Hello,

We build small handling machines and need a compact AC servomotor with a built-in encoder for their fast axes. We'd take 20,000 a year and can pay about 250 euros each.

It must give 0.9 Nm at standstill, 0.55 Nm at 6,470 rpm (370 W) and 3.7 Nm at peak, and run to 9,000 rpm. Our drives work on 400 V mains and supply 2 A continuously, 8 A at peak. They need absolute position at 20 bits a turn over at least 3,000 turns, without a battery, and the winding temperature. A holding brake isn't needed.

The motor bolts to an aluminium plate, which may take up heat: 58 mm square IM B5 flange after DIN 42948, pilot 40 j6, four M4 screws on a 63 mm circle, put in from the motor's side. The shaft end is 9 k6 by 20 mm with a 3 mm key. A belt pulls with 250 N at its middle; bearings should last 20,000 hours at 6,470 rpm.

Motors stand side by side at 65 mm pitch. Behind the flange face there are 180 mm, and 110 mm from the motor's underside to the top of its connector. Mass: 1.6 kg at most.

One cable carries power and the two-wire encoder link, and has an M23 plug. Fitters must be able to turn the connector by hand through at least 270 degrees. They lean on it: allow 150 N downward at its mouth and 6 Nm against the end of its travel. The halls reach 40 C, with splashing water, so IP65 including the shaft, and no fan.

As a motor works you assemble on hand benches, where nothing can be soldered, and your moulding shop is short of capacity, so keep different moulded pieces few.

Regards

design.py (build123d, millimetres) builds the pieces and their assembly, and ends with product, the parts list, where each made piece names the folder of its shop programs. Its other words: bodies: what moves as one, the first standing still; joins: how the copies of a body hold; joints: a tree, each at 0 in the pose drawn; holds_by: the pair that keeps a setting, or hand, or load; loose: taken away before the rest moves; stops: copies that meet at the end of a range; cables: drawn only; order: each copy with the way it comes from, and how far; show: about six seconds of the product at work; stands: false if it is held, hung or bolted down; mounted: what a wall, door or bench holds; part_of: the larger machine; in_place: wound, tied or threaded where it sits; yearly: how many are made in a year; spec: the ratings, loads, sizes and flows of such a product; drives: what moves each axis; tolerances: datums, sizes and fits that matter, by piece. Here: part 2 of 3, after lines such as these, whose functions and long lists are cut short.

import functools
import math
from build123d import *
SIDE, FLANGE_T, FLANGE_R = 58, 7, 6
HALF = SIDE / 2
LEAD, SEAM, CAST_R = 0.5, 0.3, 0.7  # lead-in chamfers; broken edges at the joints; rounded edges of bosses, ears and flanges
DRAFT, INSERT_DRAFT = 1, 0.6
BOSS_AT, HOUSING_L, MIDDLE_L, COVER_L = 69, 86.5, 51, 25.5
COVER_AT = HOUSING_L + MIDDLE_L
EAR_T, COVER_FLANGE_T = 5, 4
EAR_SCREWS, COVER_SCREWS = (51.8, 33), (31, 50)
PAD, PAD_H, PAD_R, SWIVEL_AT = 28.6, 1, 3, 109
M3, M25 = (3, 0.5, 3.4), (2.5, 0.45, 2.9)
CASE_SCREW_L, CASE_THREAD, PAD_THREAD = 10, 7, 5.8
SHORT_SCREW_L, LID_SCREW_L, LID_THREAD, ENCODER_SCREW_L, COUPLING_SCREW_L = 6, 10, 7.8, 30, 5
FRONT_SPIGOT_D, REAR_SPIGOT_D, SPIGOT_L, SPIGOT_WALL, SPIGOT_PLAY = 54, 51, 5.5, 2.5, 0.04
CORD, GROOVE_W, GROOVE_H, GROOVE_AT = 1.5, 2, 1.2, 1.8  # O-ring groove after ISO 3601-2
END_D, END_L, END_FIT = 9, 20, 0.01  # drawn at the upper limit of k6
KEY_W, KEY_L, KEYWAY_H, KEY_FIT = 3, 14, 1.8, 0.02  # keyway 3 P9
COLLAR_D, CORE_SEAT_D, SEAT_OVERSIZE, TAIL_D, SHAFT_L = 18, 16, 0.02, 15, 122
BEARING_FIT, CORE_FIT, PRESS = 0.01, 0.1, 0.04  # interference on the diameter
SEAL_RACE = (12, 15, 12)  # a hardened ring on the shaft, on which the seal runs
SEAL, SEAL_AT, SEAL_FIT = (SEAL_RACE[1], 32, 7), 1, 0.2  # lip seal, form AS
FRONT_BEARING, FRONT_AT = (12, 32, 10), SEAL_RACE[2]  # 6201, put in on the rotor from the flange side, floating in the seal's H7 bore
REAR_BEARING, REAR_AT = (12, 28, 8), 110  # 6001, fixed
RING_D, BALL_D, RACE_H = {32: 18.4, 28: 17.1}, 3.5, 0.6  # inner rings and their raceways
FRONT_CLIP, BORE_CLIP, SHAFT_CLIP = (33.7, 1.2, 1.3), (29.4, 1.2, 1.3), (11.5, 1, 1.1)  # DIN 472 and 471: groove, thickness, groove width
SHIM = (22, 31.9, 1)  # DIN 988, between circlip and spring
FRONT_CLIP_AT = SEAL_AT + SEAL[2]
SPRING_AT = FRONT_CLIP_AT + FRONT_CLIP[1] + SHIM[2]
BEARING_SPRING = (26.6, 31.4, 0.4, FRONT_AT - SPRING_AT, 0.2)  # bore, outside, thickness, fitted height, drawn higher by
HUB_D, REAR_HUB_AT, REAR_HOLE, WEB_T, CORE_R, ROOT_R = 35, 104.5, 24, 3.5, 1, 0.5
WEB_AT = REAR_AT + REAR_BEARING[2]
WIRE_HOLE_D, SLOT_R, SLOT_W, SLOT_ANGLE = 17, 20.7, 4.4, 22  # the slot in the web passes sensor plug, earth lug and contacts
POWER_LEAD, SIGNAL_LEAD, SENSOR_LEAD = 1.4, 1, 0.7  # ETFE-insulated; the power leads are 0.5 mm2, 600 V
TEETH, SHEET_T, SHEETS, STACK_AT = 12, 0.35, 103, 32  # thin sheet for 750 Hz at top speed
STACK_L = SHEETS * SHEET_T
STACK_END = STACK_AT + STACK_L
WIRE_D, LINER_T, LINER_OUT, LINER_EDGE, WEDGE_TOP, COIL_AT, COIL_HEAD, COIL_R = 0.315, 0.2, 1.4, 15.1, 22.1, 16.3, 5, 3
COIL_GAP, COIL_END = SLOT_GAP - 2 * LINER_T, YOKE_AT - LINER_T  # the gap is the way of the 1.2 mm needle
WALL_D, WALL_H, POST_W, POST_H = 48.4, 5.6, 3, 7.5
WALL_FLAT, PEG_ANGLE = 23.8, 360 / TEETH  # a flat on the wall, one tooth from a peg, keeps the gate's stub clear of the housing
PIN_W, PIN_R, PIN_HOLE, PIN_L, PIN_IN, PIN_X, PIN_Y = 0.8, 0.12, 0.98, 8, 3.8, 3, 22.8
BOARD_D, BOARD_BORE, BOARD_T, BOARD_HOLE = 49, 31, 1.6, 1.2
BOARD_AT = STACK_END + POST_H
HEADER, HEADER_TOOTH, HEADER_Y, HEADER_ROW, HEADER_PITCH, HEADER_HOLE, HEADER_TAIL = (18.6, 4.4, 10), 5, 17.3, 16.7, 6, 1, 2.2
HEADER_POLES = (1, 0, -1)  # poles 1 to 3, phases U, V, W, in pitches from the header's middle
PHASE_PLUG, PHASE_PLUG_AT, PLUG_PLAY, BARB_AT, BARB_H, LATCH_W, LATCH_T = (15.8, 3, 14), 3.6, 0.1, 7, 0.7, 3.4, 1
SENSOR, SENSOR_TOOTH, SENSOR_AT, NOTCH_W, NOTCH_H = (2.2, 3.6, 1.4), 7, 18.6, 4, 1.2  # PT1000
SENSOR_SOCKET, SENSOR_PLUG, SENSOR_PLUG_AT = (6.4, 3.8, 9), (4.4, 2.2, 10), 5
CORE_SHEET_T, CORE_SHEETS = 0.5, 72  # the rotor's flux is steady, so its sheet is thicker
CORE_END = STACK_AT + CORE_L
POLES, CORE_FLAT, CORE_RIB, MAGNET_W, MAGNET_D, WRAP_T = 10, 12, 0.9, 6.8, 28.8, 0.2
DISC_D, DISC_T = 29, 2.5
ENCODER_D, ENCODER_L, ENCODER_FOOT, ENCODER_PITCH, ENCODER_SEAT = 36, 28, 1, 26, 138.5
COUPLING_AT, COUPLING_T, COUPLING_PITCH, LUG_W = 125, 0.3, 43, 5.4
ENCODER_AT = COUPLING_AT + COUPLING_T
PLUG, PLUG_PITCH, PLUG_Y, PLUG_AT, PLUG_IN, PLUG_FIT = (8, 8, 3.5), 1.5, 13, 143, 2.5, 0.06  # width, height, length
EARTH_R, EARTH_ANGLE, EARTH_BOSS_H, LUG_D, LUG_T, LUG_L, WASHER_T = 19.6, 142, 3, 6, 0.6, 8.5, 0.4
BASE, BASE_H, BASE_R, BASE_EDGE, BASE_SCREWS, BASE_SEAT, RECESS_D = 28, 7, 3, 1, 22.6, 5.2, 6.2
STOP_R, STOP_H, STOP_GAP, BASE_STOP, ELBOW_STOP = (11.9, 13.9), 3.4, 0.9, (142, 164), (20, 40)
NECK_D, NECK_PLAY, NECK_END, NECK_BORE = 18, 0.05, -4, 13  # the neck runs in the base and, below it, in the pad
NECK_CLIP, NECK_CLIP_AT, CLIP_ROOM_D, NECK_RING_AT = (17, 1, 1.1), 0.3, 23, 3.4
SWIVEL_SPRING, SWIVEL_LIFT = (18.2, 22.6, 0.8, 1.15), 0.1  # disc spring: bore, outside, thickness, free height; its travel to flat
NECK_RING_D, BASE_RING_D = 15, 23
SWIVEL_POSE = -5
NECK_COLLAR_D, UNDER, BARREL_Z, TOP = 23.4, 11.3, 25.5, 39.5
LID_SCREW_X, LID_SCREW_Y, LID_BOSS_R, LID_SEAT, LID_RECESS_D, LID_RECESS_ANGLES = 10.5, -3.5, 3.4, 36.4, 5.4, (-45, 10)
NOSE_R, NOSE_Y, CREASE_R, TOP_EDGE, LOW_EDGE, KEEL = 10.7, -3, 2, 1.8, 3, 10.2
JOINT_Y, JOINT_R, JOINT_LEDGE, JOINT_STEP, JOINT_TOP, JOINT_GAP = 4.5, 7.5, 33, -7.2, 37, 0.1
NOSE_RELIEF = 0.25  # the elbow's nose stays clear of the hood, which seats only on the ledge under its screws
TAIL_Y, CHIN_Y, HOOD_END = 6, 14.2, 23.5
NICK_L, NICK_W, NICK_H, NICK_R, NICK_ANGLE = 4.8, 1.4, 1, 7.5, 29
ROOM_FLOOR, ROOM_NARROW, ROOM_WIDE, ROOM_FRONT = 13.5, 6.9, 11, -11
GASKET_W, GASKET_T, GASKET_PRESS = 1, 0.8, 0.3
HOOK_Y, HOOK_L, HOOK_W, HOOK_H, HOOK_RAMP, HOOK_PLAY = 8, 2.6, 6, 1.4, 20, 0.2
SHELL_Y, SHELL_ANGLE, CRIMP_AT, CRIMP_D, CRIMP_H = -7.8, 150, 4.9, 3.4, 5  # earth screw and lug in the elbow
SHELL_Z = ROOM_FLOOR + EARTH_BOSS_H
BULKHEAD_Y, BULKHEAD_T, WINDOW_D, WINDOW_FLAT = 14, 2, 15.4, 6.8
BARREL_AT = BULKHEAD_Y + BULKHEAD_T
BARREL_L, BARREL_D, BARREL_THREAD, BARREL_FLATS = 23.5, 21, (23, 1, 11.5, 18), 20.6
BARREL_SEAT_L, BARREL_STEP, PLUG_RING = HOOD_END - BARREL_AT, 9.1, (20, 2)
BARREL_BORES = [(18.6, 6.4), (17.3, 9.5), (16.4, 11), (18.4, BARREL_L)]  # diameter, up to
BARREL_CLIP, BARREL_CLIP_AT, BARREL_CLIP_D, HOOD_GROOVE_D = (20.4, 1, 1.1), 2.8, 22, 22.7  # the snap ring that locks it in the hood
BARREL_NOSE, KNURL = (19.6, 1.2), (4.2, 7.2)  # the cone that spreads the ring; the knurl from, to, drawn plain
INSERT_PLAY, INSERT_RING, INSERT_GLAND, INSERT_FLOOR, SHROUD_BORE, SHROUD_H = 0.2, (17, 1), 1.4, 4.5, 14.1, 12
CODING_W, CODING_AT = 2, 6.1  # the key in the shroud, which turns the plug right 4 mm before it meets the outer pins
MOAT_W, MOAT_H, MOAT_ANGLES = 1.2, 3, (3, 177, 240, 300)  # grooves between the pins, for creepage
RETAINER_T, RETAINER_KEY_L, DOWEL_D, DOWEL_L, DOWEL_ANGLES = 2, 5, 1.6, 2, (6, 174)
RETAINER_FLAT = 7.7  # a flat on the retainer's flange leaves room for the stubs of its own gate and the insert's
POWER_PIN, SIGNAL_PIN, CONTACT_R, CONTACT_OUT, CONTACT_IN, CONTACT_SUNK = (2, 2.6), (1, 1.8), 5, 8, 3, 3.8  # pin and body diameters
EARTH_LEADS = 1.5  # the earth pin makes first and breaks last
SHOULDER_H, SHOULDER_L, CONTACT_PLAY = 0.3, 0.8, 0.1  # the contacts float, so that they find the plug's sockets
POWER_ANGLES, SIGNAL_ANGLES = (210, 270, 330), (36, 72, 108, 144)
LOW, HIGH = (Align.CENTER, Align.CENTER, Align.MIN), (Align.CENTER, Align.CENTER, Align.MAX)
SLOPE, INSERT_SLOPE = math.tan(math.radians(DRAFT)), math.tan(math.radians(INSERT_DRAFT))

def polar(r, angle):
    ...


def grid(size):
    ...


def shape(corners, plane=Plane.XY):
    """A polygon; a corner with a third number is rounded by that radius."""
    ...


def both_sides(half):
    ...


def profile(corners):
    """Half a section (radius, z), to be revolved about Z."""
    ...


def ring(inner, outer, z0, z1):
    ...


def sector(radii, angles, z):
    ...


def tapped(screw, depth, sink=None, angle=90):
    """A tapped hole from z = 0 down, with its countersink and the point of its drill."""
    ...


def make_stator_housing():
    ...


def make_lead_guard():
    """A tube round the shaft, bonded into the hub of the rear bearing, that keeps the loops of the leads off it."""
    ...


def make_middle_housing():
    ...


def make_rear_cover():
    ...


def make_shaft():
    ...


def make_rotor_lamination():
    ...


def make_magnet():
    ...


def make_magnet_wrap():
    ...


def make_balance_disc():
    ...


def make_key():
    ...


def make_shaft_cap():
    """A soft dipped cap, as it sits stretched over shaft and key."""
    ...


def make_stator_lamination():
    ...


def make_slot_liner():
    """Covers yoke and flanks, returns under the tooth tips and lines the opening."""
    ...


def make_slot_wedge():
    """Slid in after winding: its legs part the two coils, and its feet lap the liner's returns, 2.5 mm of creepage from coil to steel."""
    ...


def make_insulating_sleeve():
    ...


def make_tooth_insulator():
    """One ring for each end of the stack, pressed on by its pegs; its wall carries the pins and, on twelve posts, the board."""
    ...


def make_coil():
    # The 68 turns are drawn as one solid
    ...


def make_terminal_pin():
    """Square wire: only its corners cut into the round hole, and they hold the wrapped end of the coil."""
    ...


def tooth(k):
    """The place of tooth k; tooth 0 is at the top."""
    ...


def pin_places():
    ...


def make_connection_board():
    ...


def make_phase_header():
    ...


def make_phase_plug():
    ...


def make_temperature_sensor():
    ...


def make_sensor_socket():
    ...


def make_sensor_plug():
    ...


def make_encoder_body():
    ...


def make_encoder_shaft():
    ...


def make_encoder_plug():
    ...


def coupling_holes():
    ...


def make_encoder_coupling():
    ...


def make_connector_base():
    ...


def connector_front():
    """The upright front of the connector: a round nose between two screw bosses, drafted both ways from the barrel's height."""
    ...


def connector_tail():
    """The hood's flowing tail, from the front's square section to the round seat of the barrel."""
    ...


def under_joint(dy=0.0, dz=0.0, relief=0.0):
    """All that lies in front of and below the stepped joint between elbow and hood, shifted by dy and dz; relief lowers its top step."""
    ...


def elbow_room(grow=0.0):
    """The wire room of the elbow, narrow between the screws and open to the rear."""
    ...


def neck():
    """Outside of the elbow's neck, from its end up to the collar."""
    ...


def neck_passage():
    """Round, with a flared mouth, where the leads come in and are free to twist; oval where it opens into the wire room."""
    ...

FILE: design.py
def hook(play=0.0):
    """A ramp on the elbow's collar, under the hood: as the screws pull the hood down, it draws the hood's foot onto the gasket."""
    foot, height = UNDER - JOINT_GAP, HOOK_H + play / 2
    with BuildPart() as ramp:
        for z, front, less in ((foot, HOOK_Y, 0), (foot + height, HOOK_Y + height * math.tan(math.radians(HOOK_RAMP)), 3 * height * SLOPE)):
            with BuildSketch(Plane.XY.offset(z)):
                with Locations((0, front)):
                    Rectangle(HOOK_W + 2 * (play - less), HOOK_Y + HOOK_L + play - less - front, align=(Align.CENTER, Align.MIN))
        loft(ruled=True)
    return ramp.part


def earth_boss():
    with BuildPart() as boss:
        with Locations((0, SHELL_Y, ROOM_FLOOR - 1)):
            Cone(LUG_D / 2 + 0.2, LUG_D / 2, EARTH_BOSS_H + 1, align=LOW)
        with BuildSketch(Plane.XY.offset(ROOM_FLOOR - 1)):
            with Locations((0, SHELL_Y - 2.2)):
                Rectangle(LUG_D - 1, 3.4)
        extrude(amount=EARTH_BOSS_H + 1, taper=2 * DRAFT)
    return boss.part


@functools.cache
def elbow_body():
    """The elbow above its neck: the front below the joint, the collar, and the lug that meets the base's stop."""
    r, top = NECK_COLLAR_D / 2, UNDER - JOINT_GAP
    with BuildPart() as body:
        add(connector_front())
        split(bisect_by=Plane.XY.offset(UNDER))
        revolve(profile([(0, BASE_H), (r - 0.2, BASE_H), (r, ROOM_FLOOR + 1), (0, ROOM_FLOOR + 1)]), Axis.Z, mode=Mode.ADD)
        extrude(sector((r - 1, STOP_R[1] - 0.1), ELBOW_STOP, UNDER), BASE_H + STOP_GAP - UNDER, taper=DRAFT)
        with BuildPart(mode=Mode.INTERSECT):
            add(under_joint(relief=NOSE_RELIEF))
            Cylinder(SIDE, top, align=LOW)
        for room in (elbow_room(), neck_passage()):
            add(room, mode=Mode.SUBTRACT)
        add(earth_boss())
        add(hook())
        with BuildPart(mode=Mode.SUBTRACT):  # rebate for the gasket
            add(elbow_room(GASKET_W))
            add(under_joint(-GASKET_T, -GASKET_T), mode=Mode.SUBTRACT)
    return body.part


LID_SCREWS = [(k * LID_SCREW_X, LID_SCREW_Y) for k in (1, -1)]
LID_FACE = JOINT_LEDGE + (JOINT_Y - LID_SCREW_Y) * SLOPE


def make_connector_elbow():
    with BuildPart() as elbow:
        revolve(profile([(0, NECK_END), *neck(), (0, BASE_H)]), Axis.Z)
        add(neck_passage(), mode=Mode.SUBTRACT)
        add(elbow_body())
        with Locations([(x, y, LID_FACE + 0.05) for x, y in LID_SCREWS]):
            add(tapped(M25, LID_THREAD, M25[2] - 0.1), mode=Mode.SUBTRACT)
        with Locations((0, SHELL_Y, SHELL_Z)):
            add(tapped(M3, PAD_THREAD), mode=Mode.SUBTRACT)
    return elbow.part


@functools.cache
def make_hood_gasket():
    """Bonded into the elbow's rebate and drawn as moulded: the screws squeeze its top, the hook its upright run."""
    with BuildPart() as gasket:
        add(elbow_room(GASKET_W))
        add(elbow_room(), mode=Mode.SUBTRACT)
        add(under_joint(GASKET_PRESS + JOINT_GAP, GASKET_PRESS), mode=Mode.INTERSECT)
        add(under_joint(-GASKET_T, -GASKET_T), mode=Mode.SUBTRACT)
    return gasket.part


BARREL_PLANE = Plane((0, BARREL_AT, BARREL_Z), x_dir=(-1, 0, 0), z_dir=(0, 1, 0))


def window(less, plane):
    """The D-shaped window in the hood's bulkhead, which clocks the insert."""
    with BuildSketch(plane) as sketch:
        Circle((WINDOW_D - less) / 2)
        with Locations((WINDOW_FLAT - less / 2, 0)):
            Rectangle(WINDOW_D, 2 * WINDOW_D, align=(Align.MIN, Align.CENTER), mode=Mode.SUBTRACT)
    return sketch.sketch


@functools.cache
def hood_room():
    """The wire room of the hood, cored from the front."""
    half = [(ROOM_WIDE - 0.4, ROOM_FLOOR + 0.3, 2), (ROOM_WIDE - 0.4, 27.3, 2), (ROOM_NARROW - 0.2, 30.8, 2), (ROOM_NARROW - 0.2, JOINT_TOP - 0.6, 1)]
    with BuildPart() as room:
        extrude(shape(both_sides(half), Plane.XZ.offset(-BULKHEAD_Y)), BULKHEAD_Y - JOINT_STEP + 2, taper=-DRAFT)
        fillet(room.edges().group_by(Axis.Y)[-1], ROOT_R)
    return room.part


def screw_recess(side):
    """A rounded wedge that opens outward round a screw of the hood."""
    middle, half = sum(LID_RECESS_ANGLES) / 2, (LID_RECESS_ANGLES[1] - LID_RECESS_ANGLES[0]) / 2
    tip = Vector(LID_SCREW_X, LID_SCREW_Y) - Vector(polar(LID_RECESS_D / 2 / math.sin(math.radians(half)), middle))
    ends = [tip + Vector(polar(BASE / 2, a)) for a in LID_RECESS_ANGLES]
    return shape([(side * tip.X, tip.Y, LID_RECESS_D / 2), *[(side * p.X, p.Y) for p in ends]], Plane.XY.offset(LID_SEAT))


@functools.cache
def hood_body():
    with BuildPart() as body:
        add(connector_front())
        add(under_joint(JOINT_GAP), mode=Mode.SUBTRACT)
        add(connector_tail())
        extrude(shape([(0, 0), (CHIN_Y + 1, 0), (CHIN_Y, UNDER), (0, UNDER)], Plane.YZ), SIDE, both=True, mode=Mode.SUBTRACT)
        add(hood_room(), mode=Mode.SUBTRACT)
        add(hook(HOOK_PLAY), mode=Mode.SUBTRACT)
        extrude(window(0, BARREL_PLANE), -BULKHEAD_T, mode=Mode.SUBTRACT)
        for k in (1, -1):
            extrude(screw_recess(k), TOP - LID_SEAT + 1, taper=-2 * DRAFT, mode=Mode.SUBTRACT)
        with Locations([(x, y, LID_SEAT) for x, y in LID_SCREWS]):
            Cone(M25[2] / 2 - 0.1, M25[2] / 2 + 0.1, LID_SEAT - JOINT_LEDGE + 1, align=HIGH, mode=Mode.SUBTRACT)
        with BuildSketch(Plane.XY.offset(TOP)):
            with Locations((0, NOSE_Y)):
                with PolarLocations(NICK_R, 2, -90 - NICK_ANGLE, 4 * NICK_ANGLE):
                    RectangleRounded(NICK_W, NICK_L, 0.4)
        extrude(amount=-NICK_H, taper=3 * DRAFT, mode=Mode.SUBTRACT)
    return body.part


def make_connector_hood():
    r = BARREL_D / 2
    with BuildPart() as hood:
        add(hood_body())
        with Locations(BARREL_PLANE):
            Cylinder(r, BARREL_SEAT_L, align=LOW, mode=Mode.SUBTRACT)
        with Locations(BARREL_PLANE.offset(BARREL_CLIP_AT)):
            Cylinder(HOOD_GROOVE_D / 2, BARREL_CLIP[2], align=LOW, mode=Mode.SUBTRACT)
        with Locations(BARREL_PLANE.offset(BARREL_SEAT_L - SEAM)):
            Cone(r, r + SEAM, SEAM, align=LOW, mode=Mode.SUBTRACT)
    return hood.part


def barrel_outside():
    """From the end in the hood to the mouth, without its two grooves."""
    seat, r, (thread, pitch, start, end) = (BARREL_D + PRESS) / 2, BARREL_D / 2, BARREL_THREAD
    return [(BARREL_NOSE[0] / 2, 0), (seat, BARREL_NOSE[1]), (seat, BARREL_SEAT_L), (r, BARREL_STEP), (r, start), (thread / 2 - 0.7 * pitch, start), (thread / 2, start + 0.7 * pitch),
            (thread / 2, end - 0.7 * pitch), (thread / 2 - 0.7 * pitch, end), (r, end), (r, BARREL_L - SEAM), (r - SEAM, BARREL_L)]


BARREL_GROOVES = [(BARREL_CLIP[0], BARREL_CLIP_AT, BARREL_CLIP_AT + BARREL_CLIP[2]), (PLUG_RING[0], BARREL_SEAT_L, BARREL_STEP)]


def barrel_inside():
    corners, start = [], 0
    for d, end in BARREL_BORES:
        corners += [(d / 2, start), (d / 2, end)]
        start = end
    first, last = corners[0][0], corners[-1][0]
    return [(first + SEAM / 2, 0), (first, SEAM), *corners[1:-1], (last, BARREL_L - SEAM), (last + SEAM, BARREL_L)]


def make_connector_barrel():
    with BuildPart() as barrel:
        revolve(profile(barrel_outside() + barrel_inside()[::-1]), Axis.Z)
        for d, start, end in BARREL_GROOVES:
            revolve(ring(d, BARREL_THREAD[0], start, end), Axis.Z, mode=Mode.SUBTRACT)
        with Locations([(k * (BARREL_FLATS + 4) / 2, 0, BARREL_STEP) for k in (1, -1)]):
            Box(4, BARREL_D, BARREL_L, align=LOW, mode=Mode.SUBTRACT)
    return barrel.part


POWER_PLACES = [*[polar(CONTACT_R, a) for a in POWER_ANGLES], (0, 0)]  # U, V, W, earth
SIGNAL_PLACES = [polar(CONTACT_R, a) for a in SIGNAL_ANGLES]  # spare, encoder +, encoder -, spare
DOWEL_PLACES = [(*polar(CONTACT_R, a), RETAINER_T) for a in DOWEL_ANGLES]
INSERT_L, INSERT_RIM = BARREL_BORES[2][1], (BARREL_BORES[0][0] - INSERT_PLAY) / 2
CONTACT_SIZES = ((POWER_PLACES, POWER_PIN), (SIGNAL_PLACES, SIGNAL_PIN))


def insert_holes():
    """Cored from behind: a stepped hole for each contact, and the seats of the retainer's pegs."""
    body_l, seat_l = INSERT_L - CONTACT_SUNK + CONTACT_PLAY - RETAINER_T, INSERT_L - INSERT_FLOOR - RETAINER_T
    with BuildPart() as holes:
        for places, (pin, body) in CONTACT_SIZES:
            with Locations([(x, y, RETAINER_T) for x, y in places]):
                Cone((body + CONTACT_PLAY) / 2 + body_l * INSERT_SLOPE, (body + CONTACT_PLAY) / 2, body_l, align=LOW)
                Cone(pin / 2 + CONTACT_PLAY + (INSERT_L - RETAINER_T) * INSERT_SLOPE, pin / 2 + CONTACT_PLAY, INSERT_L - RETAINER_T, align=LOW)
        with Locations(DOWEL_PLACES):
            Cone((DOWEL_D + INSERT_PLAY) / 2, (DOWEL_D + INSERT_PLAY) / 2 - seat_l * SLOPE, seat_l, align=LOW)
    return holes.part


@functools.cache
def make_contact_insert():
    """Stepped to suit the barrel. The plug's insert enters a keyed shroud; grooves in the floor make 6 mm of creepage between the pins."""
    with BuildPart() as insert:
        start = RETAINER_T
        for (d, end), less in zip(BARREL_BORES[:3], (INSERT_GLAND, 0, -SHROUD_H)):
            with Locations((0, 0, start)):
                Cone((d - INSERT_PLAY) / 2, (d - INSERT_PLAY) / 2 - (end - less - start) * INSERT_SLOPE, end - less - start, align=LOW)
            start = end - less
        with BuildPart(mode=Mode.SUBTRACT):
            with Locations((0, 0, INSERT_L - MOAT_H)):
                Cone(SHROUD_BORE / 2, SHROUD_BORE / 2 + (MOAT_H + SHROUD_H) * INSERT_SLOPE, MOAT_H + SHROUD_H, align=LOW)
            with BuildSketch(Plane.XY.offset(INSERT_L - MOAT_H)):
                Circle(BARREL_D / 2)
                Circle((CONTACT_R + MOAT_W) / 2, mode=Mode.SUBTRACT)
                for angle in MOAT_ANGLES:
                    Rectangle(BARREL_D, MOAT_W, rotation=angle, align=(Align.MIN, Align.CENTER), mode=Mode.SUBTRACT)
                Circle((CONTACT_R - MOAT_W) / 2)
            extrude(amount=MOAT_H, taper=DRAFT, mode=Mode.SUBTRACT)
            key = [(CODING_W / 2, INSERT_L), (CODING_W / 2 - SHROUD_H * INSERT_SLOPE, start - 1), (CODING_W / 2 - LEAD, start)]
            with BuildPart(mode=Mode.SUBTRACT):
                extrude(shape(both_sides(key), Plane.XZ), -BARREL_D)
                extrude(shape([(0, INSERT_L), (CODING_AT, INSERT_L), (CODING_AT + SHROUD_H * INSERT_SLOPE, start), (0, start)], Plane.YZ), CODING_W, both=True, mode=Mode.SUBTRACT)
        add(insert_holes(), mode=Mode.SUBTRACT)
    return insert.part


@functools.cache
def make_contact_retainer():
    """Lies behind the insert and shuts the contacts' shoulders in; its key sits in the window of the hood and covers the crimps."""
    with BuildPart() as retainer:
        Cone(INSERT_RIM, INSERT_RIM - RETAINER_T * SLOPE, RETAINER_T, align=LOW)
        extrude(shape(both_sides([(INSERT_RIM, RETAINER_FLAT), (INSERT_RIM, BARREL_D)])), RETAINER_T, taper=-DRAFT, mode=Mode.SUBTRACT)
        extrude(window(INSERT_PLAY, Plane.XY), -RETAINER_KEY_L, taper=DRAFT)
        with Locations(DOWEL_PLACES):
            Cylinder(DOWEL_D / 2, DOWEL_L, align=LOW)
        chamfer(retainer.edges().group_by(Axis.Z)[-1], SEAM)
        for places, (_, d) in CONTACT_SIZES:
            with Locations([(x, y, RETAINER_T) for x, y in places]):
                CounterBoreHole((d + CONTACT_PLAY) / 2, (d + CONTACT_PLAY) / 2 + SHOULDER_H, SHOULDER_L + CONTACT_PLAY)
    return retainer.part


def contact(pin, body, longer=0.0):
    """A turned crimp pin, with a shoulder that lies between insert and retainer."""
    back, tip, r, shoulder = -CONTACT_IN, INSERT_L + CONTACT_OUT + longer, body / 2, RETAINER_T - SHOULDER_L
    with BuildPart() as part:
        revolve(profile([(0, back), (r, back), (r, shoulder), (r + SHOULDER_H, shoulder), (r + SHOULDER_H, RETAINER_T), (r, RETAINER_T),
                         (r, INSERT_L - CONTACT_SUNK), (pin / 2, INSERT_L - CONTACT_SUNK), (pin / 2, tip, 0.4 * pin), (0, tip)]), Axis.Z)
    return part.part


def make_power_contact():
    return contact(*POWER_PIN)


def make_earth_contact():
    return contact(*POWER_PIN, EARTH_LEADS)


def make_signal_contact():
    return contact(*SIGNAL_PIN)


# ---------------------------------------------------------------- standard parts

def screw(size, length, head_d, head_h, key):
    with BuildPart() as part:
        r = size[0] / 2
        revolve(profile([(0, -length), (r - 0.3, -length), (r, 0.3 - length), (r, 0), (head_d / 2, 0), (head_d / 2, head_h, 0.5), (0, head_h)]), Axis.Z)
        with BuildSketch(Plane.XY.offset(head_h)):
            RegularPolygon(key / 2, 6, major_radius=False)
        extrude(amount=-0.6 * head_h, mode=Mode.SUBTRACT)
    return part.part


def make_case_screw():
    return screw(M3, CASE_SCREW_L, 5.5, 2, 2)


def make_earth_screw():
    # The captive serrated washer is drawn as a plain disc
    with BuildPart() as part:
        with Locations((0, 0, WASHER_T)):
            add(screw(M3, SHORT_SCREW_L, 5.5, 2, 2))
        Cylinder(LUG_D / 2, WASHER_T, align=LOW)
    return part.part


def make_hood_screw():
    return screw(M25, LID_SCREW_L, 4.5, 2.5, 2)


def make_coupling_screw():
    return screw(M25, COUPLING_SCREW_L, 4.5, 2.5, 2)


def make_encoder_screw():
    return screw(M3, ENCODER_SCREW_L, 5.5, 3, 2.5)


def inner_ring(bore, outside, width):
    with BuildPart() as part:
        revolve(ring(bore, RING_D[outside], 0, width), Axis.Z)
        chamfer(part.edges().filter_by(GeomType.CIRCLE).sort_by(SortBy.RADIUS)[:2], SEAM)
        with Locations((0, 0, width / 2)):
            Torus(RING_D[outside] / 2 + BALL_D / 2 - RACE_H, BALL_D / 2, mode=Mode.SUBTRACT)
    return part.part


def outer_ring(bore, outside, width):
    # Balls, cage and both seals are drawn in one with the ring
    with BuildPart() as part:
        revolve(ring(outside - (RING_D[outside] - bore), outside, 0, width), Axis.Z)
        chamfer(part.edges().filter_by(GeomType.CIRCLE).sort_by(SortBy.RADIUS)[-2:], SEAM)
        revolve(ring(RING_D[outside] + 0.06, outside - 1, SEAM, width - SEAM), Axis.Z)
        with Locations((0, 0, width / 2)):
            Torus(RING_D[outside] / 2 + BALL_D / 2 - RACE_H, BALL_D / 2 - 0.02)
    return part.part


def make_front_bearing_inner_ring():
    return inner_ring(*FRONT_BEARING)


def make_front_bearing_outer_ring():
    return outer_ring(*FRONT_BEARING)


def make_rear_bearing_inner_ring():
    return inner_ring(*REAR_BEARING)


def make_rear_bearing_outer_ring():
    return outer_ring(*REAR_BEARING)


def make_seal_race():
    with BuildPart() as part:
        revolve(ring(*SEAL_RACE[:2], 0, SEAL_RACE[2]), Axis.Z)
        chamfer(part.edges().filter_by(GeomType.CIRCLE), SEAM)
    return part.part


def make_spring_shim():
    with BuildPart() as part:
        revolve(ring(*SHIM[:2], 0, SHIM[2]), Axis.Z)
    return part.part


def make_shaft_seal():
    """Drawn as moulded: the lip a little inside the shaft, the rim a little outside its seat."""
    r, out, w = SEAL[0] / 2, (SEAL[1] + SEAL_FIT) / 2, SEAL[2]
    with BuildPart() as seal:
        revolve(profile([(out, 0, 0.3), (out, w - LEAD), (out - SEAM, w), (out - 1.6, w), (out - 1.6, 2.2), (r + 2.4, 2.2), (r + 1.8, w - 0.6), (r + 0.6, w - 0.6), (r - 0.15, w - 1.5),
                         (r + 0.8, 2), (r + 0.2, 0.2), (r + 2.4, 0.2), (r + 3, 0.9), (out - 2, 0.9), (out - 1.5, 0)]), Axis.Z)
    return seal.part


def wave_washer(bore, outside, t, fitted, press):
    """Three waves, drawn a little higher than the gap that it presses in."""
    high = (fitted + press - t) / 2
    rims = [Edge.make_spline([Vector(*polar(d / 2, a), high - press + high * math.cos(math.radians(3 * a))) for a in range(0, 360, 10)], periodic=True,
                             parameters=list(range(37))) for d in (bore, outside)]
    with BuildPart() as spring:
        add(Solid.extrude(Face.make_surface_from_curves(*rims), (0, 0, t)))
    return spring.part


def make_bearing_spring():
    return wave_washer(*BEARING_SPRING)


def make_swivel_spring():
    """Drawn free: its bore stands on the snap ring, and its rim reaches into the ledge of the base by what it is pressed."""
    bore, outside, t, free = SWIVEL_SPRING
    with BuildPart() as spring:
        revolve(profile([(bore / 2, 0), (outside / 2, free - t), (outside / 2, free), (bore / 2, t)]), Axis.Z)
    return spring.part


def clip(inner, outer, t, eye_r, gap=2):
    """A retaining ring, with eyes for the pliers on the radius eye_r."""
    with BuildPart() as part:
        with BuildSketch():
            Circle(outer / 2)
            Circle(inner / 2, mode=Mode.SUBTRACT)
            with Locations((0, -outer / 2)):
                Rectangle(gap, outer, mode=Mode.SUBTRACT)
            with Locations([(x, -math.sqrt(eye_r ** 2 - x ** 2)) for x in (gap / 2 + 1.4, -gap / 2 - 1.4)]):
                Circle(1.5)
                Circle(0.75, mode=Mode.SUBTRACT)
        extrude(amount=t)
    return part.part


def make_front_circlip():
    return clip(FRONT_CLIP[0] - 5.4, FRONT_CLIP[0], FRONT_CLIP[1], FRONT_CLIP[0] / 2 - 3.2, 5)


def make_bore_circlip():
    return clip(BORE_CLIP[0] - 5, BORE_CLIP[0], BORE_CLIP[1], BORE_CLIP[0] / 2 - 3, 5)


def make_shaft_circlip():
    return clip(SHAFT_CLIP[0], SHAFT_CLIP[0] + 3.4, SHAFT_CLIP[1], SHAFT_CLIP[0] / 2 + 2)


def snap_ring(inner, outer, t, gap):
    with BuildPart() as part:
        revolve(ring(inner, outer, 0, t), Axis.Z)
        Box(gap, outer, t, align=(Align.CENTER, Align.MAX, Align.MIN), mode=Mode.SUBTRACT)
    return part.part


def make_neck_snap_ring():
    # A spiral ring has no gap for the spring to catch in; its two turns are drawn as one, slit
    return snap_ring(NECK_CLIP[0], NECK_CLIP[0] + 3.5, NECK_CLIP[1], SEAM)


def make_barrel_snap_ring():
    return snap_ring(BARREL_CLIP[0], BARREL_CLIP_D, BARREL_CLIP[1], 4)


def o_ring(bore, cord=CORD):
    with BuildPart() as part:
        Torus((bore + cord) / 2, cord / 2)
    return part.part


def make_housing_o_ring():
    return o_ring(FRONT_SPIGOT_D - 2 * CORD)


def make_cover_o_ring():
    return o_ring(REAR_SPIGOT_D - 2 * CORD)


def make_base_o_ring():
    return o_ring(BASE_RING_D)


def make_neck_o_ring():
    return o_ring(NECK_RING_D)


def make_insert_o_ring():
    return o_ring(*INSERT_RING)


def make_plug_o_ring():
    return o_ring(*PLUG_RING)


def lug_ring(length):
    with BuildSketch() as tongue:
        Circle(LUG_D / 2)
        Rectangle(length, 2.6, align=(Align.MIN, Align.CENTER))
        Circle(1.6, mode=Mode.SUBTRACT)
    return tongue.sketch


def make_earth_lug():
    with BuildPart() as lug:
        extrude(lug_ring(LUG_L), LUG_T)
        with BuildSketch(Plane.YZ.offset(LUG_L)):
            with Locations((0, 1.5)):
                Circle(1.4)
        extrude(amount=-4)
    return lug.part


def make_shell_lug():
    with BuildPart() as lug:
        extrude(lug_ring(CRIMP_AT), LUG_T)
        with Locations((CRIMP_AT, 0)):
            Cylinder(CRIMP_D / 2, CRIMP_H, align=LOW)
    return lug.part


# ---------------------------------------------------------------- places

MOTOR = Plane((0, 0, HALF), x_dir=(-1, 0, 0), z_dir=(0, 1, 0)).location
PAD_PLACE = Pos(0, SWIVEL_AT, SIDE + PAD_H)
SWIVEL = PAD_PLACE * Rot(0, 0, SWIVEL_POSE)
BARREL = SWIVEL * BARREL_PLANE.location
TURNED_OVER = Rot(0, 180, 0)


def along(z, x=0, y=0):
    return MOTOR * Pos(x, y, z)


LUG_PLACE = along(WEB_AT + WEB_T, *polar(EARTH_R, EARTH_ANGLE)) * Rot(0, 0, EARTH_ANGLE - 103)
SHELL_PLACE = SWIVEL * Pos(0, SHELL_Y, SHELL_Z) * Rot(0, 0, SHELL_ANGLE)
HEADER_PLACE = along(BOARD_AT + BOARD_T) * tooth(HEADER_TOOTH) * Pos(0, HEADER_Y)
SOCKET_PLACE = along(BOARD_AT + BOARD_T) * tooth(SENSOR_TOOTH) * Pos(0, HEADER_Y)
SENSOR_PLACE = along(STACK_END + COIL_HEAD) * tooth(SENSOR_TOOTH) * Pos(0, SENSOR_AT)

if __name__ == "__main__":
    stator_lamination, rotor_lamination, insulator, liner = make_stator_lamination(), make_rotor_lamination(), make_tooth_insulator(), make_slot_liner()
    coil, wedge, pin, magnet, disc = make_coil(), make_slot_wedge(), make_terminal_pin(), make_magnet(), make_balance_disc()
    case_screw, hood_screw, coupling_screw, earth_screw = make_case_screw(), make_hood_screw(), make_coupling_screw(), make_earth_screw()
    power_contact, signal_contact = make_power_contact(), make_signal_contact()
    assembly = Compound(children=[
        along(0) * make_stator_housing(),  # Stator housing-1
        along(HOUSING_L) * make_middle_housing(),  # Middle housing-1
        along(COVER_AT) * make_rear_cover(),  # Rear cover-1
        along(HOUSING_L - GROOVE_AT - GROOVE_W / 2) * make_housing_o_ring(),  # Housing O-ring-1
        along(COVER_AT - GROOVE_AT - GROOVE_W / 2) * make_cover_o_ring(),  # Cover O-ring-1
        *[along(HOUSING_L + EAR_T, x, y) * case_screw for x, y in grid(EAR_SCREWS)],  # Case screw
        *[along(COVER_AT + COVER_FLANGE_T, x, y) * case_screw for x, y in grid(COVER_SCREWS)],  # Case screw
        *[PAD_PLACE * Pos(x, y, BASE_SEAT) * case_screw for x, y in grid((BASE_SCREWS, BASE_SCREWS))],  # Case screw
        *[along(STACK_AT + k * SHEET_T) * stator_lamination for k in range(SHEETS)],  # Stator lamination
        *[along(STACK_AT - LINER_OUT) * tooth(k + 0.5) * liner for k in range(TEETH)],  # Slot liner
        *[along(STACK_AT - LINER_OUT) * tooth(k + 0.5) * wedge for k in range(TEETH)],  # Slot wedge
        *[place * Rot(0, 0, -PEG_ANGLE) * insulator for place in (along(STACK_AT) * TURNED_OVER, along(STACK_END))],  # Tooth insulator
        *[along(STACK_AT + STACK_L / 2) * tooth(k) * coil for k in range(TEETH)],  # Coil
        *[along(STACK_END + WALL_H - PIN_IN, x, y) * pin for x, y in pin_places()],  # Terminal pin
        along(BOARD_AT) * tooth(HEADER_TOOTH) * make_connection_board(),  # Connection board-1
        HEADER_PLACE * make_phase_header(),  # Phase header-1
        HEADER_PLACE * make_phase_plug(),  # Phase plug-1
        along(STACK_END) * make_insulating_sleeve(),  # Insulating sleeve-1
        SENSOR_PLACE * make_temperature_sensor(),  # Temperature sensor-1
        SOCKET_PLACE * make_sensor_socket(),  # Sensor socket-1
        SOCKET_PLACE * make_sensor_plug(),  # Sensor plug-1
        along(0) * make_shaft(),  # Shaft-1
        *[along(STACK_AT + k * CORE_SHEET_T) * rotor_lamination for k in range(CORE_SHEETS)],  # Rotor lamination
        *[along(STACK_AT) * Rot(0, 0, 360 / POLES * k) * magnet for k in range(POLES)],  # Magnet
        along(STACK_AT) * make_magnet_wrap(),  # Magnet wrap-1
        *[along(z) * disc for z in (STACK_AT - DISC_T, CORE_END)],  # Balance disc
        along(-END_L / 2, 0, END_D / 2 - KEYWAY_H) * make_key(),  # Key-1
        along(0) * make_shaft_cap(),  # Shaft cap-1
        along(SEAL_AT) * make_shaft_seal(),  # Shaft seal-1
        along(0) * make_seal_race(),  # Seal race-1
        along(FRONT_CLIP_AT) * make_front_circlip(),  # Front circlip-1
        along(SPRING_AT - SHIM[2]) * make_spring_shim(),  # Spring shim-1
        along(SPRING_AT) * make_bearing_spring(),  # Bearing spring-1
        along(FRONT_AT) * make_front_bearing_inner_ring(),  # Front bearing inner ring-1
        along(FRONT_AT) * make_front_bearing_outer_ring(),  # Front bearing outer ring-1
        along(REAR_AT) * make_rear_bearing_inner_ring(),  # Rear bearing inner ring-1
        along(REAR_AT) * make_rear_bearing_outer_ring(),  # Rear bearing outer ring-1

        along(REAR_AT - BORE_CLIP[1]) * make_bore_circlip(),  # Bore circlip-1
        along(WEB_AT) * make_shaft_circlip(),  # Shaft circlip-1
        along(ENCODER_AT) * make_encoder_body(),  # Encoder body-1
        along(ENCODER_AT) * make_encoder_shaft(),  # Encoder shaft-1
        along(ENCODER_SEAT) * make_encoder_screw(),  # Encoder screw-1
        along(COUPLING_AT) * make_encoder_coupling(),  # Encoder coupling-1
        *[along(ENCODER_AT, x, y) * coupling_screw for x, y in coupling_holes()[:2]],  # Coupling screw
        *[along(COUPLING_AT, x, y) * TURNED_OVER * coupling_screw for x, y in coupling_holes()[2:]],  # Coupling screw
        along(PLUG_AT, 0, PLUG_Y) * make_encoder_plug(),  # Encoder plug-1
        LUG_PLACE * make_earth_lug(),  # Earth lug-1
        SHELL_PLACE * make_shell_lug(),  # Shell lug-1
        *[place * Pos(0, 0, LUG_T) * earth_screw for place in (LUG_PLACE, SHELL_PLACE)],  # Earth screw
        along(REAR_HUB_AT) * make_lead_guard(),  # Lead guard-1
        PAD_PLACE * make_connector_base(),  # Connector base-1
        PAD_PLACE * Pos(0, 0, GROOVE_H / 2) * make_base_o_ring(),  # Base O-ring-1
        SWIVEL * Pos(0, 0, NECK_CLIP_AT + NECK_CLIP[1]) * make_swivel_spring(),  # Swivel spring-1
        SWIVEL * make_connector_elbow(),  # Connector elbow-1
        SWIVEL * Pos(0, 0, NECK_RING_AT + GROOVE_W / 2) * make_neck_o_ring(),  # Neck O-ring-1
        SWIVEL * Pos(0, 0, NECK_CLIP_AT) * make_neck_snap_ring(),  # Neck snap ring-1
        SWIVEL * make_hood_gasket(),  # Hood gasket-1
        SWIVEL * make_connector_hood(),  # Connector hood-1
        *[SWIVEL * Pos(x, y, LID_SEAT) * hood_screw for x, y in LID_SCREWS],  # Hood screw
        BARREL * make_connector_barrel(),  # Connector barrel-1
        BARREL * Pos(0, 0, BARREL_CLIP_AT) * make_barrel_snap_ring(),  # Barrel snap ring-1
        BARREL * make_contact_insert(),  # Contact insert-1
        BARREL * make_contact_retainer(),  # Contact retainer-1
        BARREL * Pos(0, 0, BARREL_BORES[0][1] - INSERT_GLAND / 2) * make_insert_o_ring(),  # Insert O-ring-1
        BARREL * Pos(0, 0, (BARREL_SEAT_L + BARREL_STEP) / 2) * make_plug_o_ring(),  # Plug O-ring-1
        *[BARREL * Pos(x, y) * power_contact for x, y in POWER_PLACES[:3]],  # Power contact
        BARREL * make_earth_contact(),  # Earth contact-1
        *[BARREL * Pos(x, y) * signal_contact for x, y in SIGNAL_PLACES],  # Signal contact
    ])


def copies(name, count, first=1):
    return [f"{name}-{k}" for k in range(first, first + count)]


def point(place, x=0, y=0, z=0):
    return [round(v, 2) for v in (place * Pos(x, y, z)).position]


def way(place, x=0, y=0, z=0):
    return [round(v, 4) for v in (place * Pos(x, y, z)).position - place.position]


def made(folder, material, finish):
    return {"folder": folder, "material": material, "finish": finish}


def bought(name, material, finish, grams, **more):
    return {"bought": name, "material": material, "finish": finish, "grams": grams, **more}


def thread(size, start, end, male=False):
    return {"male": male, "d": size[0], "pitch": size[1], "from": list(start), "to": list(end)}


def put(names, side, travel, **more):
    return {"put": [names] if isinstance(names, str) else names, "from": side, "travel": travel, **more}


def stacked(names):
    return [put(name, REAR, 5) for name in names]


def lead(d, finish, *points):
    """A wire through points (body, frame, place, direction)."""
    return {"d": d, "finish": finish, "through": [[body, point(frame, *at), way(frame, *to)] for body, frame, at, to in points]}


def through_neck(mouth, top):
    """Freely up the swivel's neck, from a place in its mouth to one in its top."""
    return [("frame", PAD_PLACE, (*mouth, NECK_END), AFT), ("connector", SWIVEL, (*top, ROOM_FLOOR), AFT)]


def into_contact(place):
    return [("connector", BARREL, (*place, z), AFT) for z in (-RETAINER_KEY_L, -CONTACT_IN)]


def in_hood(*points):
    return [("connector", SWIVEL, at, to) for at, to in points]


def on_frame(x, y, z, to):
    return "frame", MOTOR, (x, y, z), to


def round_guard(r, angles, heights):
    """A service loop: a helix round the lead guard, through the given angles, from one height to another."""
    (start, *_, end), (low, high) = angles, heights
    rise = (high - low) / (end - start)
    sense = math.copysign(1, end - start)
    return [on_frame(*polar(r, a), low + rise * (a - start), (*polar(sense, a + 90), sense * math.degrees(rise) / r)) for a in angles]


def phase_lead(phase, colour):
    """From the plug at the bottom, more than half a turn round the guard, and up the neck; phase is 0, 1 or 2 for U, V or W."""
    k = HEADER_POLES[phase]
    mouth = (2.4 * k, 1.7 * k - 2.4)
    level = SWIVEL_AT + mouth[1]
    return lead(POWER_LEAD, colour, ("frame", HEADER_PLACE, (k * HEADER_PITCH, 0, PHASE_PLUG_AT + PHASE_PLUG[2]), AFT),
                *round_guard(LOOP_R, (275 - 20 * k, 325, 360, 395), (level - 2.5, level)), on_frame(7 - mouth[0], LOOP_R - 1.2, level, (-1, 0.35, 0)),
                *through_neck(mouth, (4.4 * k, -1.3)), *into_contact(POWER_PLACES[phase]))


FRONT, REAR, UP, DOWN = [0, -1, 0], [0, 1, 0], [0, 0, 1], [0, 0, -1]
PLUG_SIDE, WIRE_SIDE = way(BARREL, z=1), way(BARREL, z=-1)
AFT, FORE = (0, 0, 1), (0, 0, -1)
STATOR_SHEETS, ROTOR_SHEETS, MAGNETS = copies("Stator lamination", SHEETS), copies("Rotor lamination", CORE_SHEETS), copies("Magnet", POLES)
FRONT_CAP, REAR_CAP = copies("Tooth insulator", 2)
COILS, PINS, LINERS, WEDGES = copies("Coil", TEETH), copies("Terminal pin", 2 * TEETH), copies("Slot liner", TEETH), copies("Slot wedge", TEETH)
CONTACTS = [*copies("Power contact", 3), "Earth contact-1", *copies("Signal contact", 4)]
PAINT = "black paint"  # flange face, pilot, joint faces and the insides are masked and stay bare
ENCODER = "optical multiturn encoder 20 bit, 4096 turns, 36 mm, taper 1:3, 7 to 12 V 150 mA"
MOTOR_BEARING = "BEARING {} 2RS C3, polyurea grease to 150 C"
EARTH = "#9bb82a rubber"
PLUG_WIRE_Y, LOOP_R, SENSOR_LOOP_R = PLUG_Y + PLUG[1] - 1, 20.5, 22.6
HOOK_WAY = way(SWIVEL, y=(HOOK_H + HOOK_PLAY) * math.tan(math.radians(HOOK_RAMP)), z=HOOK_H + HOOK_PLAY)
SWIVEL_RANGE = [BASE_STOP[1] - 360 - ELBOW_STOP[0] - SWIVEL_POSE, BASE_STOP[0] - ELBOW_STOP[1] - SWIVEL_POSE]
LOCKED = [(copies("Case screw", 4), "Stator housing-1"), (copies("Case screw", 8, 5) + copies("Coupling screw", 2), "Middle housing-1"),
          (copies("Coupling screw", 2, 3), "Encoder body-1"), (copies("Hood screw", 2), "Connector elbow-1"), (["Encoder screw-1"], "Shaft-1")]

product = {
    "name": "AC servomotor, 58 mm flange",
    "yearly": 20000,
    "pieces": {
        "Stator housing": made("stator_housing", "aluminium A380", PAINT),
        "Middle housing": made("middle_housing", "aluminium A380", PAINT),
        "Rear cover": made("rear_cover", "aluminium A380", PAINT),
        "Shaft": made("shaft", "steel C45", "steel"),
        "Stator lamination": made("stator_lamination", "electrical steel M270-35A", "steel"),
        "Rotor lamination": made("rotor_lamination", "electrical steel M400-50A", "steel"),
        "Tooth insulator": made("tooth_insulator", "PPS-GF40", "#e6dfc8 plastic"),  # for thermal class 155; V0 by nature
        "Connection board": made("connection_board", "FR4", "green plastic"),
        "Balance disc": made("balance_disc", "brass C360", "brass"),
        "Encoder coupling": made("encoder_coupling", "stainless spring steel 301", "stainless steel"),
        "Connector base": made("connector_base", "zinc", PAINT),
        "Connector elbow": made("connector_elbow", "zinc", PAINT),
        "Connector hood": made("connector_hood", "zinc", PAINT),
        "Hood gasket": made("hood_gasket", "rubber FKM", "black rubber"),
        "Connector barrel": made("connector_barrel", "brass C360", "nickel"),
        "Contact insert": made("contact_insert", "PA6-GF30 V0", "#e07b1a plastic"),
        "Contact retainer": made("contact_retainer", "PA6-GF30 V0", "#e07b1a plastic"),
        "Lead guard": made("lead_guard", "PBT-GF30 V0", "#e6dfc8 plastic"),
        "Coil": bought("enamelled copper winding wire 0.315 grade 2, class 200, 68 turns", "copper", "copper", 5),
        "Slot liner": bought("creased slot insulation, polyester laminate DMD 0.2, class 155", "PET", "white plastic", 0.22),
        "Slot wedge": bought("creased slot wedge and phase separator, polyester laminate DMD 0.2, class 155", "PET", "white plastic", 0.15),
        "Insulating sleeve": bought("insulating sleeve 50 x 12.4, polyester laminate DMD 0.25, class 155", "PET", "white plastic", 0.6),
        "Phase header": bought("keyed latching board header, 3 poles at 6 mm, 600 V 8.5 A", "LCP", "black plastic", 1.2),
        "Phase plug": bought("keyed latching crimp plug, 3 poles at 6 mm, 600 V 8.5 A", "PA46", "black plastic", 1),
        "Terminal pin": bought("tinned square terminal pin 0.8 x 0.8 x 8", "brass", "tin", 0.04),
        "Temperature sensor": bought("PT1000 temperature sensor, insulated, with leads", "ceramic", "white plastic", 0.04),
        "Sensor socket": bought("keyed 2-pole wire-to-wire socket, 1.5 pitch, 50 V 2 A", "LCP", "white plastic", 0.3),
        "Sensor plug": bought("keyed 2-pole crimp plug, 1.5 pitch, 50 V 2 A", "PA46", "white plastic", 0.15),
        "Magnet": bought("NdFeB loaf magnet N42SH 6.8 x 2.4 x 36", "NdFeB", "nickel", 4.2),
        "Magnet wrap": bought("glass banding tape 0.2, epoxy impregnated", "glass fibre tape", "#d8c88a plastic", 1.2),
        "Key": bought("parallel key DIN 6885 A 3x3x14", "steel", "steel", 0.9),
        "Shaft cap": bought("soft shipping cap 9 x 25", "TPE", "#c8140f plastic", 1.6),
        "Shaft seal": bought("rotary shaft seal AS 15x32x7 FKM", "rubber FKM", "black rubber", 8),
        "Seal race": bought("inner ring IR 12x15x12, hardened and plunge-ground for a lip seal", "bearing steel 100Cr6", "steel", 5.8),
        "Spring shim": bought("shim ring DIN 988 22x32x1", "steel", "steel", 3.3),
        # Free, this spring is 2.8 high; it is drawn nearly as fitted
        "Bearing spring": bought("wave spring washer for a 32 bearing, 50 N at 1.8 mm", "spring steel", "blackened steel", 0.4, flexible=True),
        "Swivel spring": bought("disc spring 22.6 x 18.2 x 0.8, 1.15 free, 700 N at 0.9 mm", "spring steel", "blackened steel", 0.9, flexible=True),
        "Front bearing inner ring": bought(MOTOR_BEARING.format(6201), "steel", "steel", 11),
        "Front bearing outer ring": bought(MOTOR_BEARING.format(6201), "steel", "steel", 26),
        "Rear bearing inner ring": bought(MOTOR_BEARING.format(6001), "steel", "steel", 6),
        "Rear bearing outer ring": bought(MOTOR_BEARING.format(6001), "steel", "steel", 16),
        "Front circlip": bought("circlip DIN 472 32x1.2", "spring steel", "blackened steel", 2.2, flexible=True),
        "Bore circlip": bought("circlip DIN 472 28x1.2", "spring steel", "blackened steel", 1.8, flexible=True),
        "Shaft circlip": bought("circlip DIN 471 12x1", "spring steel", "blackened steel", 0.5, flexible=True),
        "Neck snap ring": bought("two-turn spiral circlip for an 18 shaft, 17 x 20.5 x 1", "spring steel", "blackened steel", 0.8, flexible=True),
        "Barrel snap ring": bought("flat wire circlip 20.4 x 22 x 1", "spring steel", "blackened steel", 0.4, flexible=True),
        "Encoder body": bought(ENCODER, "aluminium", "aluminium", 70,
                               threads=[thread(M25, (x, y, 0), (x, y, COUPLING_SCREW_L + 1)) for x, y in coupling_holes()[2:]]),
        "Encoder shaft": bought(ENCODER, "stainless steel", "stainless steel", 10),
        "Encoder plug": bought("keyed 4-pole crimp plug, 1.5 pitch, 50 V 2 A", "PA6", "green plastic", 0.5),
        "Earth lug": bought("crimp ring terminal M3, 0.5 mm2", "copper", "tin", 0.4),
        "Shell lug": bought("right-angle crimp ring terminal M3, 2 x 0.5 mm2", "copper", "tin", 0.5),
        "Power contact": bought("M23 crimp contact pin 2 mm, 630 V 30 A", "brass", "gold", 0.8),
        "Earth contact": bought("M23 crimp contact pin 2 mm, leading, for protective earth, 30 A", "brass", "gold", 0.85),
        "Signal contact": bought("M23 crimp contact pin 1 mm, 250 V 7 A", "brass", "gold", 0.4),
        "Case screw": bought("low head cap screw DIN 7984 M3x10", "steel", "blackened steel", 0.9, threads=[thread(M3, (0, 0, 0), (0, 0, -CASE_SCREW_L), True)]),
        "Earth screw": bought("low head screw M3x6 with captive serrated lock washer", "steel", "zinc steel", 0.8,
                              threads=[thread(M3, (0, 0, 0), (0, 0, WASHER_T - SHORT_SCREW_L), True)]),
        "Hood screw": {"bought": "ISO4762 M2.5x10", "finish": "blackened steel"},
        "Coupling screw": {"bought": "ISO4762 M2.5x5"},
        "Encoder screw": {"bought": "ISO4762 M3x30"},
        "Housing O-ring": {"bought": "ORING 51x1.5", "material": "rubber FKM"},
        "Cover O-ring": {"bought": "ORING 48x1.5", "material": "rubber FKM"},
        "Base O-ring": {"bought": "ORING 23x1.5", "material": "rubber FKM"},
        "Neck O-ring": {"bought": "ORING 15x1.5", "material": "rubber FKM"},
        "Insert O-ring": {"bought": "ORING 17x1", "material": "rubber FKM"},
        "Plug O-ring": {"bought": "ORING 20x2", "material": "rubber FKM"},
    },
    "bodies": {
        "frame": ["Stator housing-1"],
        "rotor": ["Shaft-1", *ROTOR_SHEETS, *MAGNETS, "Magnet wrap-1", *copies("Balance disc", 2), "Key-1", "Seal race-1", "Front bearing inner ring-1",
                  "Rear bearing inner ring-1", "Shaft circlip-1", "Encoder shaft-1", "Encoder screw-1"],
        "connector": ["Connector elbow-1", "Neck O-ring-1", "Neck snap ring-1", "Swivel spring-1", "Hood gasket-1", "Connector hood-1", *copies("Hood screw", 2),
                      "Connector barrel-1", "Barrel snap ring-1", "Contact insert-1", "Contact retainer-1", "Insert O-ring-1", "Plug O-ring-1", *CONTACTS,
                      "Shell lug-1", "Earth screw-2"],
        "cap": ["Shaft cap-1"],
    },
    "joins": [
        # The sheets carry bonding varnish and are baked into stacks; the housing is shrunk over the stator's.
        *[[a, b, "glue"] for stack in (STATOR_SHEETS, ROTOR_SHEETS) for a, b in zip(stack, stack[1:])],
        # Retaining compound for 175 C wets the whole of that seat.
        *[[sheet, "Stator housing-1", how] for sheet in STATOR_SHEETS for how in ("press", "glue")],
        # Insulators and pins are pressed, and so hold while the wire is wound.
        [FRONT_CAP, STATOR_SHEETS[0], "press"], [REAR_CAP, STATOR_SHEETS[-1], "press"], *[[pin, REAR_CAP, "press"] for pin in PINS],
        # Impregnating resin bonds the whole wound stator and fills the laps of its insulation; one bond is named for each piece
        *[[liner, STATOR_SHEETS[0], "glue"] for liner in LINERS],
        *[[wedge, liner, "glue"] for wedge, liner in zip(WEDGES, LINERS)],
        *[[coil, REAR_CAP, "glue"] for coil in COILS],
        ["Temperature sensor-1", COILS[SENSOR_TOOTH], "glue"],
        ["Sensor socket-1", "Connection board-1", "glue"],
        ["Insulating sleeve-1", "Stator housing-1", "glue"],
        *[[piece, "Connection board-1", "solder"] for piece in (*PINS, "Phase header-1")],
        ["Phase plug-1", "Phase header-1", "snap"],
        *[[piece, "Shaft-1", "press"] for piece in (*ROTOR_SHEETS, *copies("Balance disc", 2), "Key-1", "Seal race-1", "Front bearing inner ring-1",
                                                     "Rear bearing inner ring-1")],
        # Each magnet is bedded in epoxy along all 72 sheets as well; only its bonds to discs and wrap are named
        *[[magnet, piece, "glue"] for magnet in MAGNETS for piece in (*copies("Balance disc", 2), "Magnet wrap-1")],
        ["Shaft seal-1", "Stator housing-1", "press"],
        ["Encoder plug-1", "Encoder body-1", "press"], ["Sensor plug-1", "Sensor socket-1", "press"],  # held by their friction locks
        # The barrel goes in with sealant, its flats upright; the knurl keeps it from turning and the snap ring from coming out.
        ["Connector barrel-1", "Connector hood-1", "press"],
        ["Hood gasket-1", "Connector elbow-1", "glue"],
        ["Contact retainer-1", "Contact insert-1", "glue"],  # the cemented face insulates the contacts from each other and from the shell
        ["Lead guard-1", "Middle housing-1", "glue"],
        *[[name, piece, "glue"] for screws, piece in LOCKED for name in screws],  # medium-strength threadlocker
    ],
    "joints": [
        {"name": "shaft", "type": "hinge", "on": "frame", "moves": "rotor", "at": point(MOTOR), "axis": FRONT},
        # The spring's 700 N and the O-ring hold the swivel with about 2.4 Nm. The collar stays down under 280 N downward or 150 N upward
        # at the barrel's mouth; beyond that the neck's two guides, 10 mm apart, and the flat spring leave it 0.3 degrees of tilt.
        {"name": "swivel", "type": "hinge", "on": "frame", "moves": "connector", "at": point(PAD_PLACE), "axis": UP, "range": SWIVEL_RANGE,
         "holds_by": ["Swivel spring-1", "Connector base-1"]},
        # The cap clings by its stretch until it is pulled off, before the motor runs
        {"name": "cap", "type": "slide", "on": "rotor", "moves": "cap", "at": point(MOTOR), "axis": FRONT, "range": [0, 35], "loose": True},
    ],
    "stops": [{"joint": "swivel", "at": end, "between": ["Connector elbow-1", "Connector base-1"]} for end in SWIVEL_RANGE],
    # 272 turns a phase give 0.56 Nm/A: 3.7 Nm at the 7 A peak, and for good 0.9 Nm at standstill (1.6 A), which falls to 0.55 Nm at 6470 rpm.
    "drives": [{"joint": "shaft", "by": ["Coil-1", "Magnet-1"], "rated": 0.9, "peak": 3.7, "speed": 9000 * 6, "brake": False}],
    # Supply rails, both from the drive in the cabinet, through the M23 connector:
    #   power: three phases, up to 600 V AC, 1.6 A standstill, 7 A peak; power contacts 1 to 3, 0.5 mm2 leads, phase plug, board, twelve coils in star
    #   contacts 1, 2, 3 go to header poles 1, 2, 3: U black, V brown, W grey; this sequence turns the shaft clockwise, seen from its end (IEC 60034-8)
    #   encoder: 7 to 12 V, 150 mA, data on the same pair; signal contacts 2 and 3, encoder plug
    #   the encoder's pair is twisted and shielded, and is drawn as two plain wires
    # The PT1000 goes through its socket and plug to the encoder's temperature input. Earth: earth contact, shell lug in the elbow, earth lug on the middle housing.
    # No brake and no fan; signal contacts 1 and 4 are spare. Fuses, current limit, thermal trip and safe torque off are in the drive.
    "cables": [
        *[lead(WIRE_D, "copper", ("frame", along(STACK_END) * tooth(k), (x * 1.2, COIL_END - 1.8, COIL_HEAD), (0, 1, 2)),
               ("frame", along(STACK_END) * tooth(k), (x * PIN_X, PIN_Y, WALL_H + 1), (x, 1, 0))) for k in range(TEETH) for x in (1, -1)],
        # Phase and sensor leads loop round the guard, so that the middle housing can stand 50 mm back while their plugs are in hand.
        *[phase_lead(phase, colour) for phase, colour in enumerate(("black rubber", "brown rubber", "grey rubber"))],
        lead(POWER_LEAD, EARTH, ("frame", LUG_PLACE, (LUG_L, 0, 1.5), (1, 0, 0)), on_frame(-3, SLOT_R - 0.9, WEB_AT + 0.5, (0.3, 0.1, -1)), *through_neck((2.4, 2.6), (2, 1.6)),
             *in_hood(((0.5, 1.8, 29.5), (-1, -1, 1)), ((-2.8, -2.2, 30), (-5, -8, -4))), ("connector", SHELL_PLACE, (CRIMP_AT, 0.8, CRIMP_H), FORE)),
        # The earth link loops under the hood's roof, so that the hood can be held aside while the earth screw is driven.
        lead(POWER_LEAD, EARTH, ("connector", SHELL_PLACE, (CRIMP_AT, -0.8, CRIMP_H), AFT),
             *in_hood(((-5.3, -1, 27.5), (-1, 5, 3)), ((-3.5, 4, 31), (4, 3, 3)), ((1.5, 4, 34), (2, -1, 1)), ((5.5, -3.5, 35), (1, -8, -3)), ((5.6, -7.8, 28), FORE),
                      ((5.5, -0.5, 22), (-1, 6, 0))), *into_contact(POWER_PLACES[3])),
        *[lead(SIGNAL_LEAD, colour, on_frame((k + 0.5) * PLUG_PITCH, PLUG_WIRE_Y, PLUG_AT, FORE), on_frame(0.5 + k * PLUG_PITCH, SLOT_R, WEB_AT, FORE),
               *through_neck((-0.5 - k * PLUG_PITCH, 4), (-1.6 - 1.1 * k, 2 - 0.4 * k)), *into_contact(SIGNAL_PLACES[2 - k]))
          for k, colour in enumerate(("blue rubber", "white rubber"))],
        *[lead(SENSOR_LEAD, "red rubber", ("frame", SENSOR_PLACE, (x, -SENSOR[1] / 2, SENSOR[2] / 2), (0, -1, 2)),
               ("frame", SOCKET_PLACE, (x, BOARD_BORE / 2 + 0.6 - HEADER_Y, 0), AFT)) for x in (0.5, -0.5)],
        *[lead(SENSOR_LEAD, "red rubber", ("frame", SOCKET_PLACE, (x * PLUG_PITCH, 0, SENSOR_PLUG_AT + SENSOR_PLUG[2]), AFT),
               *round_guard(SENSOR_LOOP_R, (270, 240, 210), (96 - x, 97.5 - x)), *round_guard(SENSOR_LOOP_R - 0.6, (170, 130), (102 - x, 110 - x)),
               on_frame(x - 6.2, SLOT_R + 0.3, WEB_AT, AFT), on_frame((x - 1) * PLUG_PITCH, PLUG_WIRE_Y, PLUG_AT, AFT)) for x in (0.5, -0.5)],
    ],
    "order": [
        {"group": "board", "steps": [{"put": ["Connection board-1"]}, put("Phase header-1", REAR, 5)]},
        {"group": "stator", "steps": [
            {"put": STATOR_SHEETS[:1]}, *stacked(STATOR_SHEETS[1:]), put(LINERS, REAR, STACK_L + 5), put(FRONT_CAP, FRONT, 5), put(REAR_CAP, REAR, 5), put(PINS, REAR, 6),
            {"put": COILS, "in_place": "wound"}, put(WEDGES, REAR, STACK_L + 12), put("Temperature sensor-1", REAR, 8), put("@board", REAR, 6), put("Sensor socket-1", REAR, 5)]},
        {"group": "core", "steps": [{"put": ROTOR_SHEETS[:1]}, *stacked(ROTOR_SHEETS[1:])]},
        # Front bearing and seal race are pressed on while the rotor stands free on the anvil.
        {"group": "rotor", "steps": [
            {"put": ["Shaft-1"]}, *[put(names, REAR, SHAFT_L) for names in ("Balance disc-1", "@core", MAGNETS, "Balance disc-2")],
            {"put": ["Magnet wrap-1"], "in_place": "wound"}, put(["Front bearing inner ring-1", "Front bearing outer ring-1"], FRONT, 45), put("Seal race-1", FRONT, 35)]},
        {"group": "swivel", "steps": [
            {"put": ["Connector elbow-1"]}, put("Neck O-ring-1", DOWN, 10), put("Connector base-1", DOWN, 15), put("Swivel spring-1", DOWN, 10), put("Neck snap ring-1", DOWN, 10),
            put("Base O-ring-1", DOWN, 8), put("Hood gasket-1", UP, 30)]},
        # The contacts carry their leads, which get crimp terminals and lugs once the retainer is on.
        {"group": "contacts", "steps": [
            {"put": ["Contact insert-1"]}, put(CONTACTS, WIRE_SIDE, 28), put("Contact retainer-1", WIRE_SIDE, 10), put("Insert O-ring-1", PLUG_SIDE, 20)]},
        {"group": "hood", "steps": [
            {"put": ["Connector hood-1"]}, put("Barrel snap ring-1", PLUG_SIDE, 10), put("@contacts", PLUG_SIDE, 20), put("Connector barrel-1", PLUG_SIDE, 25),
            put("Plug O-ring-1", PLUG_SIDE, 20)]},
        # The hood's leads drop through the open neck and the slot in the web, and their terminals click into phase plug and encoder plug.
        {"group": "shield", "steps": [
            {"put": ["Middle housing-1"]}, put(["Rear bearing inner ring-1", "Rear bearing outer ring-1"], FRONT, 45), put("Bore circlip-1", FRONT, 35),
            put("Lead guard-1", FRONT, 30), put("Housing O-ring-1", FRONT, 12), put("@swivel", UP, 10), put(copies("Case screw", 4, 9), UP, 45),
            put("Shell lug-1", UP, 25), put("Earth screw-2", UP, 30), {"put": ["@hood"], "path": [HOOK_WAY, [0, 0, 30]]}, put(copies("Hood screw", 2), UP, 15),
            put("Earth lug-1", REAR, 25), put("Earth screw-1", REAR, 25)]},
